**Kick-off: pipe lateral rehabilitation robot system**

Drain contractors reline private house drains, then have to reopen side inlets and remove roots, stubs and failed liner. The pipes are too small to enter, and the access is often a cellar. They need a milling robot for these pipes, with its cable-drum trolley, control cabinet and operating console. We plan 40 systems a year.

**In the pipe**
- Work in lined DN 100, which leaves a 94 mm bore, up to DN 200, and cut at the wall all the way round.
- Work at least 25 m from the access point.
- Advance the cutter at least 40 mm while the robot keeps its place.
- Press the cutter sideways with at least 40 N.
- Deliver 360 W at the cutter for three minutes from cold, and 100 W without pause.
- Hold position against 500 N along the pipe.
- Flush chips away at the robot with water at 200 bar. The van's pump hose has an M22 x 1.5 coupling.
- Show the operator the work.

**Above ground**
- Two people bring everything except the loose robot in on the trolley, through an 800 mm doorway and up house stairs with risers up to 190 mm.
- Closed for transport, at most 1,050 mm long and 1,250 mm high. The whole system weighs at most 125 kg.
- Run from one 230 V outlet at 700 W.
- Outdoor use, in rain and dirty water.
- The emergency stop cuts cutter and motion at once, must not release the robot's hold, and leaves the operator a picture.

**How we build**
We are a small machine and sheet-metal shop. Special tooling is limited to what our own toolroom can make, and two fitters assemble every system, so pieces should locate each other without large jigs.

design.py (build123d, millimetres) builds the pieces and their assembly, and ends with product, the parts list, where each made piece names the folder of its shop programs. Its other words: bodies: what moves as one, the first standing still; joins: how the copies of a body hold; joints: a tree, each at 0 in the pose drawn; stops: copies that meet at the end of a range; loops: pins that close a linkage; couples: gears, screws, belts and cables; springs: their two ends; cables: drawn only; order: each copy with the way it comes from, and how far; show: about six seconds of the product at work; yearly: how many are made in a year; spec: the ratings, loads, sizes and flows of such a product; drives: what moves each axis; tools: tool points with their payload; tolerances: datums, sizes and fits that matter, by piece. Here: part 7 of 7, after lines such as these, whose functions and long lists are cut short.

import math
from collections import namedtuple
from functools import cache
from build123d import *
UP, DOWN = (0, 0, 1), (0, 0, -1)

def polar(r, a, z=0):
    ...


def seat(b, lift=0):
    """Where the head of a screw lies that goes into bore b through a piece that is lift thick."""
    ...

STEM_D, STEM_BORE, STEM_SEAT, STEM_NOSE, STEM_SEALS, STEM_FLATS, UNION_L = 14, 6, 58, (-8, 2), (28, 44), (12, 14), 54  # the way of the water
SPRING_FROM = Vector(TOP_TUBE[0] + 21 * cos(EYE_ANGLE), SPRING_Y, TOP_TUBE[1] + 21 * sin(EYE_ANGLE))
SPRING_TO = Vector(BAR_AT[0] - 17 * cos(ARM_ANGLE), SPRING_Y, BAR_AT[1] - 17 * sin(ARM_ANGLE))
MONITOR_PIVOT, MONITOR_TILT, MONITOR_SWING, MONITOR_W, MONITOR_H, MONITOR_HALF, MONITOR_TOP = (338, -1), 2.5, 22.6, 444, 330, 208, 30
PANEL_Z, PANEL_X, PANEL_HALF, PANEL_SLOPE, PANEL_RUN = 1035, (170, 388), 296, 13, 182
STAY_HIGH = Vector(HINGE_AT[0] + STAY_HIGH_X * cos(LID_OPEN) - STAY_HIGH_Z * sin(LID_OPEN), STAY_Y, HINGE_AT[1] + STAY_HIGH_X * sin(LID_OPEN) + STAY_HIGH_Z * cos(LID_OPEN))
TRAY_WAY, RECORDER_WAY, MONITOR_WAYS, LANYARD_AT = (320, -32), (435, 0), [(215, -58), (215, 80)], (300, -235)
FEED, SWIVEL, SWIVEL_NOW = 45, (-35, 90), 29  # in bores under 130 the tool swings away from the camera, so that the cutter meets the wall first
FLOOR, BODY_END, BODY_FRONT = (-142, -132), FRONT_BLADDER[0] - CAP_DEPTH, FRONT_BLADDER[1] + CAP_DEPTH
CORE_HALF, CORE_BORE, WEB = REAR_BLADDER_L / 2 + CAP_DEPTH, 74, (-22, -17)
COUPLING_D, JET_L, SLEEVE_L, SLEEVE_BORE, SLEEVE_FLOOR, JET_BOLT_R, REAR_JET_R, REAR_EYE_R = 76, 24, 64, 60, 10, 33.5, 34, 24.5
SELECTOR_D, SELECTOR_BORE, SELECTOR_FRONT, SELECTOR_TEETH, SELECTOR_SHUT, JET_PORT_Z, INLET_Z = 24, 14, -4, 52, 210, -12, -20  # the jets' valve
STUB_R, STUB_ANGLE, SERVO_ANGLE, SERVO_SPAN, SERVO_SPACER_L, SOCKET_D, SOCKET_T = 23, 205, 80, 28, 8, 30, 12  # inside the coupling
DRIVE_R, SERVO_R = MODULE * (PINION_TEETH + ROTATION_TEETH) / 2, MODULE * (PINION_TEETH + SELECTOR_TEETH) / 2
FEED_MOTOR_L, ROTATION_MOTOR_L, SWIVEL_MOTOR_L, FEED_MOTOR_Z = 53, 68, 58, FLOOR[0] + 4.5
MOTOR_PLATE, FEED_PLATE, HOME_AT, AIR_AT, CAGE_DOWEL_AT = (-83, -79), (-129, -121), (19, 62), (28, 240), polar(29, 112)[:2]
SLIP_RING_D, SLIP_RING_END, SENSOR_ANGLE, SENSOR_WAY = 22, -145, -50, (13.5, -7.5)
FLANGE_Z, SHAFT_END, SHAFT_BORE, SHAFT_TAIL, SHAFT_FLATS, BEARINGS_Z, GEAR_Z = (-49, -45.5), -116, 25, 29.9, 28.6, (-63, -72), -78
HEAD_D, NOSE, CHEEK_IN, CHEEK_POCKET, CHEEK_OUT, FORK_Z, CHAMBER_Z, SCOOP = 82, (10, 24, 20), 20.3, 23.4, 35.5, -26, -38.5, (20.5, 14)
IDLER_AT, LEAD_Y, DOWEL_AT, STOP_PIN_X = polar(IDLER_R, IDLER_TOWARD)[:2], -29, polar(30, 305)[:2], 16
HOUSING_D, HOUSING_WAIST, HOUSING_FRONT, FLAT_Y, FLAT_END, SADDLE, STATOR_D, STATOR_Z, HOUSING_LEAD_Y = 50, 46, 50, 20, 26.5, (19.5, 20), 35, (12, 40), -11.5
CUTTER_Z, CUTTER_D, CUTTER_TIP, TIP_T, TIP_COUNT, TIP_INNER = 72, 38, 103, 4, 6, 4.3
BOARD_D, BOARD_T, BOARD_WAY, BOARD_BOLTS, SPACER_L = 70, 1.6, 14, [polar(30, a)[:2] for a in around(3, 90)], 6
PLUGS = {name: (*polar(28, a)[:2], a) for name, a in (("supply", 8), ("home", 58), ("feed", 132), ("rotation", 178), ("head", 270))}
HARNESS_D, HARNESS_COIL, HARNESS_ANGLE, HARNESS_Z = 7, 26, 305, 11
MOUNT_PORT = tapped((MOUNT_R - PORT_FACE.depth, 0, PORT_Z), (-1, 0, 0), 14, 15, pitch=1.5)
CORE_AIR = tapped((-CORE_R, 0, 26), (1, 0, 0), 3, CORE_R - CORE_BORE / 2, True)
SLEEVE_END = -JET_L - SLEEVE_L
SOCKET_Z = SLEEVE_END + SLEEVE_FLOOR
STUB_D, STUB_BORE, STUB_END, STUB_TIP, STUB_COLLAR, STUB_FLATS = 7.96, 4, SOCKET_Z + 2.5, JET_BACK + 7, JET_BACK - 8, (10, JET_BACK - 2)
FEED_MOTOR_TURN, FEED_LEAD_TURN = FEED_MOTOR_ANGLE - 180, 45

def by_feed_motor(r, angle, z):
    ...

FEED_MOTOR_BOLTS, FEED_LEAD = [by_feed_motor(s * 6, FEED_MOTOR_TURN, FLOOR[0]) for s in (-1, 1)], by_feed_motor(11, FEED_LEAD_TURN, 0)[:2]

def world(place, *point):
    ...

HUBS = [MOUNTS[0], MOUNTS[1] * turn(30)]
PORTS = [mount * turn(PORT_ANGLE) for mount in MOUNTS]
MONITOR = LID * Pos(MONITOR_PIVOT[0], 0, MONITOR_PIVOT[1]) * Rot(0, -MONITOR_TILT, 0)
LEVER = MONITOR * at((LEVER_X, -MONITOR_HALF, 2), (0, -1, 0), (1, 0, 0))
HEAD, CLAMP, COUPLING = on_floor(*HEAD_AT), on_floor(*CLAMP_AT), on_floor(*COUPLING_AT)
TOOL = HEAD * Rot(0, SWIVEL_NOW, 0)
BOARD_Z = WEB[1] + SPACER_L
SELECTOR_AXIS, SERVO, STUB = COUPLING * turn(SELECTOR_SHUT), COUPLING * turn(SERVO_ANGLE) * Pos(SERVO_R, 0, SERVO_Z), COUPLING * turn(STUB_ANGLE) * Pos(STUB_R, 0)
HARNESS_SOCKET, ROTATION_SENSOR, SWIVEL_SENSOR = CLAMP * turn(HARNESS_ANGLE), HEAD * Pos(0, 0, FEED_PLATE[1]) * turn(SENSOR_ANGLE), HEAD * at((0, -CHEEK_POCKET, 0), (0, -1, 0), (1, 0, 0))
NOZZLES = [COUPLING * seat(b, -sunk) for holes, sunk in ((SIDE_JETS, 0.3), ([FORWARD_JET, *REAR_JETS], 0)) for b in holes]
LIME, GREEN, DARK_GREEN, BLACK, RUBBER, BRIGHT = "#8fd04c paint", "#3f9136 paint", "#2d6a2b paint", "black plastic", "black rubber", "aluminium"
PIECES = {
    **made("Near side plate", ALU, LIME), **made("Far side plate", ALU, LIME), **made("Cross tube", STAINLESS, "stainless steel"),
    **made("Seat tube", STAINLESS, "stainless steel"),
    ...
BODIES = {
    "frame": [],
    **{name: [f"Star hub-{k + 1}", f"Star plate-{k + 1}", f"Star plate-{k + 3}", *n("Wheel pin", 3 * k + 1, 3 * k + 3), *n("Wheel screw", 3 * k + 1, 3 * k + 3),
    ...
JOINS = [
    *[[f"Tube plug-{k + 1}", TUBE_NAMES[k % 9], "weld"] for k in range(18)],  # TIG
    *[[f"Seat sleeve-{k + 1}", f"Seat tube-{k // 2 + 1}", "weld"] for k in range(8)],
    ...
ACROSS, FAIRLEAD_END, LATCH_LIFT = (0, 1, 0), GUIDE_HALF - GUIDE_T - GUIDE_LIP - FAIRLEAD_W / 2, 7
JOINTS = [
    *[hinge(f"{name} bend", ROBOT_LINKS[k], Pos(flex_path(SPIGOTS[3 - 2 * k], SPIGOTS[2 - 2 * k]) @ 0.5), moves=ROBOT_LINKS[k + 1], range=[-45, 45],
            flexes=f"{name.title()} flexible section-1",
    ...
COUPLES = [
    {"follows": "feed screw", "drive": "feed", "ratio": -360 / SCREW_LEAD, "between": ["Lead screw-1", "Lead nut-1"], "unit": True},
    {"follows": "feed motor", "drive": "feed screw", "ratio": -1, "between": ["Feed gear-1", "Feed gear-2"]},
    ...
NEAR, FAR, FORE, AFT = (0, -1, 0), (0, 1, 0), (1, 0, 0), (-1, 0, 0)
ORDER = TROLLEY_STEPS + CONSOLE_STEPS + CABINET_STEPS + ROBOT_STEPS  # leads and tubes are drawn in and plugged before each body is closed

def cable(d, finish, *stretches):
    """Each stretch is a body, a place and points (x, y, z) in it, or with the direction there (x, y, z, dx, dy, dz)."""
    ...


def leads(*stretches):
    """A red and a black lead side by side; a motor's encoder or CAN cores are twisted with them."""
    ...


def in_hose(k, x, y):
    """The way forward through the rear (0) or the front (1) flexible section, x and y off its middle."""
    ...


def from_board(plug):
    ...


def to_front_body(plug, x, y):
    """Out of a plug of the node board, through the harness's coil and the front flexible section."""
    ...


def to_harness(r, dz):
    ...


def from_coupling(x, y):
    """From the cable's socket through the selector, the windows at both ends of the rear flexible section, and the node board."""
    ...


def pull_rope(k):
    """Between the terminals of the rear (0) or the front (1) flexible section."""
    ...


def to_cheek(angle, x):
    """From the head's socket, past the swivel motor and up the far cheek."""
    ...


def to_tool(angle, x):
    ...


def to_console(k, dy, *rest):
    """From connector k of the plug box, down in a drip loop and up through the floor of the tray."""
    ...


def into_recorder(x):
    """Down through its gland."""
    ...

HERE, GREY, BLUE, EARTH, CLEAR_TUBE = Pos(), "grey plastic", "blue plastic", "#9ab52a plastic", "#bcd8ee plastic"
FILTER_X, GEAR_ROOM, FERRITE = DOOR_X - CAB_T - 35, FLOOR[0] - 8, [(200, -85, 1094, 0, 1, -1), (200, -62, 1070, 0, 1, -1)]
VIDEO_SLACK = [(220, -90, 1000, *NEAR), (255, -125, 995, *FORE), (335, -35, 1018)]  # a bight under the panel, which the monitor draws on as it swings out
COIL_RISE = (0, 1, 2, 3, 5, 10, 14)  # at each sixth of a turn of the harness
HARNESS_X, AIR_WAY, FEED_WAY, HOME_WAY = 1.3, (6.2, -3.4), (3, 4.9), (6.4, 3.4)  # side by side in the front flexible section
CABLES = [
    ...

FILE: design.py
    cable(5, RUBBER, ("monitor", MONITOR, (MONITOR_TOP - MONITOR_H, -114, 5, *AFT)),
          ("frame", HERE, *FERRITE, (*MONITOR_WAYS[0], PANEL_Z, *DOWN), *VIDEO_SLACK, (385, -4, 1004), (418, 0, 1012, *FORE)),
          into_recorder(-2.5)),
    cable(15, RUBBER, ("frame", HERE, *FERRITE)),  # the ferrite that is moulded on the monitor's cable
    cable(3.5, RUBBER, to_console(1, 3, (280, 20, 1000), (*MONITOR_WAYS[1], PANEL_Z, *UP), (205, 80, 1095)), ("monitor", MONITOR, (MONITOR_TOP - MONITOR_H, 55, 5, *FORE))),
    cable(2, "dark steel", ("monitor", LEVER, (0, 0, 8.5)), ("frame", HERE, (LANYARD_AT[0], LANYARD_AT[1], PANEL_Z + 2))),  # lanyard
    # coupling and clamps
    *leads(("frame", COUPLING, (*polar(9, SERVO_ANGLE, SOCKET_Z + SOCKET_T), *UP)), ("frame", SERVO, (-6, 0, -16, *FORE))),
    cable(1.6, GREY, ("frame", COUPLING, (10, 0, SOCKET_Z + SOCKET_T, *UP), (17, 0, SLEEVE_END + 31), (REAR_EYE_R, 0, SLEEVE_END + 22, *DOWN))),
    cable(4, GREY, *from_coupling(3, 2.4), ("rear clamp", CLAMP, (PLUGS["supply"][0] / 2 + 2, PLUGS["supply"][1] / 2 + 1, 5), (*PLUGS["supply"][:2], BOARD_Z + BOARD_T, *DOWN))),
    pull_rope(0), pull_rope(1),
    cable(3, CLEAR_TUBE, *from_coupling(-3.4, -2.6), ("rear clamp", CLAMP, (-5, -3, 12, *UP), (7.1 - CORE_BORE / 2, 0, CORE_AIR.at[2], *AFT))),
    cable(3, CLEAR_TUBE, *from_coupling(0, -4.4), ("rear clamp", CLAMP, (*AIR_WAY, CORE_HALF - 10, *UP)), *in_hose(1, *AIR_WAY),
          ("front clamp", HEAD, (*AIR_WAY, GEAR_ROOM - 7, *UP), (1, -11, GEAR_ROOM + 1), (*polar(AIR_AT[0] - 1.5, AIR_AT[1], FLOOR[0] - 6), *polar(1, AIR_AT[1])))),
    *leads(*to_front_body("feed", *FEED_WAY), ("front clamp", HEAD, (*FEED_WAY, GEAR_ROOM - 5, *UP), (-7, 11, GEAR_ROOM + 1.5), (*FEED_LEAD, FLOOR[0], *UP),
                                               (*FEED_LEAD, FEED_MOTOR_Z + FEED_MOTOR_L - 12, *UP), by_feed_motor(8, FEED_LEAD_TURN, FEED_MOTOR_Z + FEED_MOTOR_L - 4))),
    *leads(*to_front_body("home", *HOME_WAY), ("front clamp", HEAD, (*HOME_WAY, GEAR_ROOM - 5, *UP), (*polar(HOME_AT[0] - 2.2, HOME_AT[1], FLOOR[0] - 5.5), *polar(1, HOME_AT[1])))),
    # all that moves with the feed is in one jacketed harness: it is stiff enough to be pushed back through the hose, and its coil in the rear clamp opens and closes by the stroke
    cable(5, RUBBER, *from_coupling(-2, 2.5), ("rear clamp", CLAMP, (-6, -8, 8)), to_harness(24, 2)),
    cable(2, RUBBER, *from_coupling(4.3, -2), ("rear clamp", CLAMP, (2, -12, 4)), to_harness(23, -4)),  # the front camera's coax
    cable(3, GREY, from_board("head"), to_harness(33, -4)),
    cable(2.5, GREY, from_board("rotation"), ("rear clamp", CLAMP, polar(29, 205, 2), polar(30, 250, 8)), to_harness(31, 2)),
    cable(HARNESS_D, RUBBER, ("rear clamp", HARNESS_SOCKET, (HARNESS_COIL + 2, 8, HARNESS_Z, 0, 1, 0), *[polar(HARNESS_COIL, 60 * k, HARNESS_Z + z) for k, z in enumerate(COIL_RISE, 1)]),
          ("rear clamp", CLAMP, (HARNESS_X, 0, CORE_HALF + 2, *UP)), *in_hose(1, HARNESS_X, 0), ("front clamp", HEAD, (HARNESS_X, 0, GEAR_ROOM - 10, *UP)), ("feed tube", HEAD, (0, 0, SLIP_RING_END, *UP))),
    *leads(("feed tube", HEAD, (5, 0, SLIP_RING_END, *DOWN), (10, 0, SLIP_RING_END - 3.5, *FORE), (DRIVE_R - 9.5, 0, SLIP_RING_END - 3.5, *FORE))),
    cable(1.2, GREY, ("feed tube", HEAD, (7, -4, SLIP_RING_END, *DOWN), (*SENSOR_WAY, SLIP_RING_END + 1, *UP), (*SENSOR_WAY, FEED_PLATE[1], *UP)),
          ("feed tube", ROTATION_SENSOR, (15.8, 2.5, 3, 0, -1, 0))),
    # in the head
    *leads(("carrier", HEAD, (0, 10.5, SHAFT_END + 6, *UP), (0, 8, SHAFT_END + 14))),
    cable(3, RUBBER, *to_tool(255, -1), ("motor housing", TOOL, (-1, HOUSING_LEAD_Y, STATOR_Z[0], *UP))),
    cable(1.4, GREY, *to_tool(281, 1.5), ("motor housing", TOOL, (5, -12.5, STATOR_Z[0] - 0.75), (13, -5, STATOR_Z[0] - 0.75), (15.3, 0, STATOR_Z[0] + 4, *UP), (15.5, 0, 27, *UP),
        (SADDLE[0], 0, 31, *FORE))),  # the camera's supply, lamps and wiper round a micro coax

    cable(1, GREY, to_cheek(290, 2.5), ("carrier", HEAD, (9, LEAD_Y - 1, -8), (13.5, -CHEEK_POCKET - 3, -2.5, *UP))),
]

product = {
    "name": "Pipe lateral rehabilitation robot system",
    "yearly": 40,
    "pieces": PIECES,
    "bodies": BODIES,
    "joins": JOINS,
    "joints": JOINTS,
    "couples": COUPLES,
    "loops": [{"between": ["stay tube", "lid"], "at": list(STAY_HIGH), "axis": ACROSS}],
    "springs": [{"copy": "Retainer spring-1", "from": ["frame", list(SPRING_FROM)], "to": ["retainer", list(SPRING_TO)]}],
    "stops": [{"joint": "feed", "at": 0, "between": ["Feed tube-1", "Front body-1"]}, {"joint": "feed", "at": FEED, "between": ["Lead nut-1", "Lead screw-1"]},
              {"joint": "swivel", "at": SWIVEL[1] - SWIVEL_NOW, "between": ["Motor housing-1", "Stop pin-1"]},
              {"joint": "retainer", "at": 0, "between": ["Retainer bar-1", "Cable coil-1"]}, {"joint": "lid", "at": 0, "between": ["Stay rod-1", "Stay tube-1"]}],
    "drives": [
        {"joint": "feed", "by": ["Feed gearmotor-1", "Feed motor shaft-1"], "rated": 150, "peak": 220, "speed": 6},
        {"joint": "rotation", "by": ["Rotation gearmotor-1", "Rotation motor shaft-1"], "rated": 5, "peak": 7, "speed": 30},
        {"joint": "swivel", "by": ["Swivel gearmotor-1", "Swivel motor shaft-1"], "rated": 5, "peak": 7, "speed": 11},
        {"joint": "spindle", "by": ["Spindle stator-1", "Spindle rotor-1"], "rated": 0.23, "peak": 0.35, "speed": 90000},
        {"joint": "wiper", "by": ["Camera bezel-1", "Wiper-1"], "rated": 0.01, "peak": 0.02, "speed": 90},
        {"joint": "selector", "by": ["Selector servo-1", "Servo shaft-1"], "rated": 0.8, "peak": 1.2, "speed": 60},
    ],
    "tools": [{"on": "Cutter body-1", "at": world(TOOL, 0, 0, CUTTER_TIP - 3), "payload_kg": 0.15}],
    "cables": CABLES,
    "order": ORDER,
    "show": [
        {"move": {"swivel": -SWIVEL_NOW, "wiper": 70, "front bend": -8}, "seconds": 0.7},
        {"move": {"rotation": 180, "feed": 20, "spindle": 720, "wiper": 0, "drum": -20}, "seconds": 1.1},
        {"move": {"swivel": SWIVEL[0] - SWIVEL_NOW, "feed": FEED, "spindle": 1440}, "seconds": 0.8},
        {"move": {"swivel": -SWIVEL_NOW, "spindle": 1800}, "seconds": 0.5},
        {"move": {"rotation": 360, "spindle": 2520}, "seconds": 0.8},
        {"move": {"swivel": SWIVEL[1] - SWIVEL_NOW, "spindle": 3240}, "seconds": 1},
        {"move": {"rotation": 420, "feed": 20, "spindle": 3960}, "seconds": 0.8},
        {"move": {"rotation": 360, "feed": 0, "swivel": 0, "spindle": 4680, "drum": 0, "front bend": 0}, "seconds": 1},
    ],
    "spec": {"grams": 110000, "volts": 230, "watts": 700, "use": "outdoor, wet",
             "flows": [{"of": "water", "bar": 200, "in": world(PORTS[0] * seat(MOUNT_PORT), 0, 0, -14), "out": world(HUBS[0], 0, 0, -UNION_L - 30), "bore": 5},
                       {"of": "water", "bar": 200, "in": world(STUB, 0, 0, STUB_END + 3), "out": world(NOZZLES[4], 0, 0, -1), "open": {"selector": 120 - SELECTOR_SHUT},
                        "shut": {"selector": 0}, "bore": 1.2}]},
    "tolerances": {"together": [["Clutch trunnion", "Motor housing"], ["Hollow shaft", "Swivel carrier"]]},  # the reamer goes through both pieces' dowel holes in a trial assembly
}
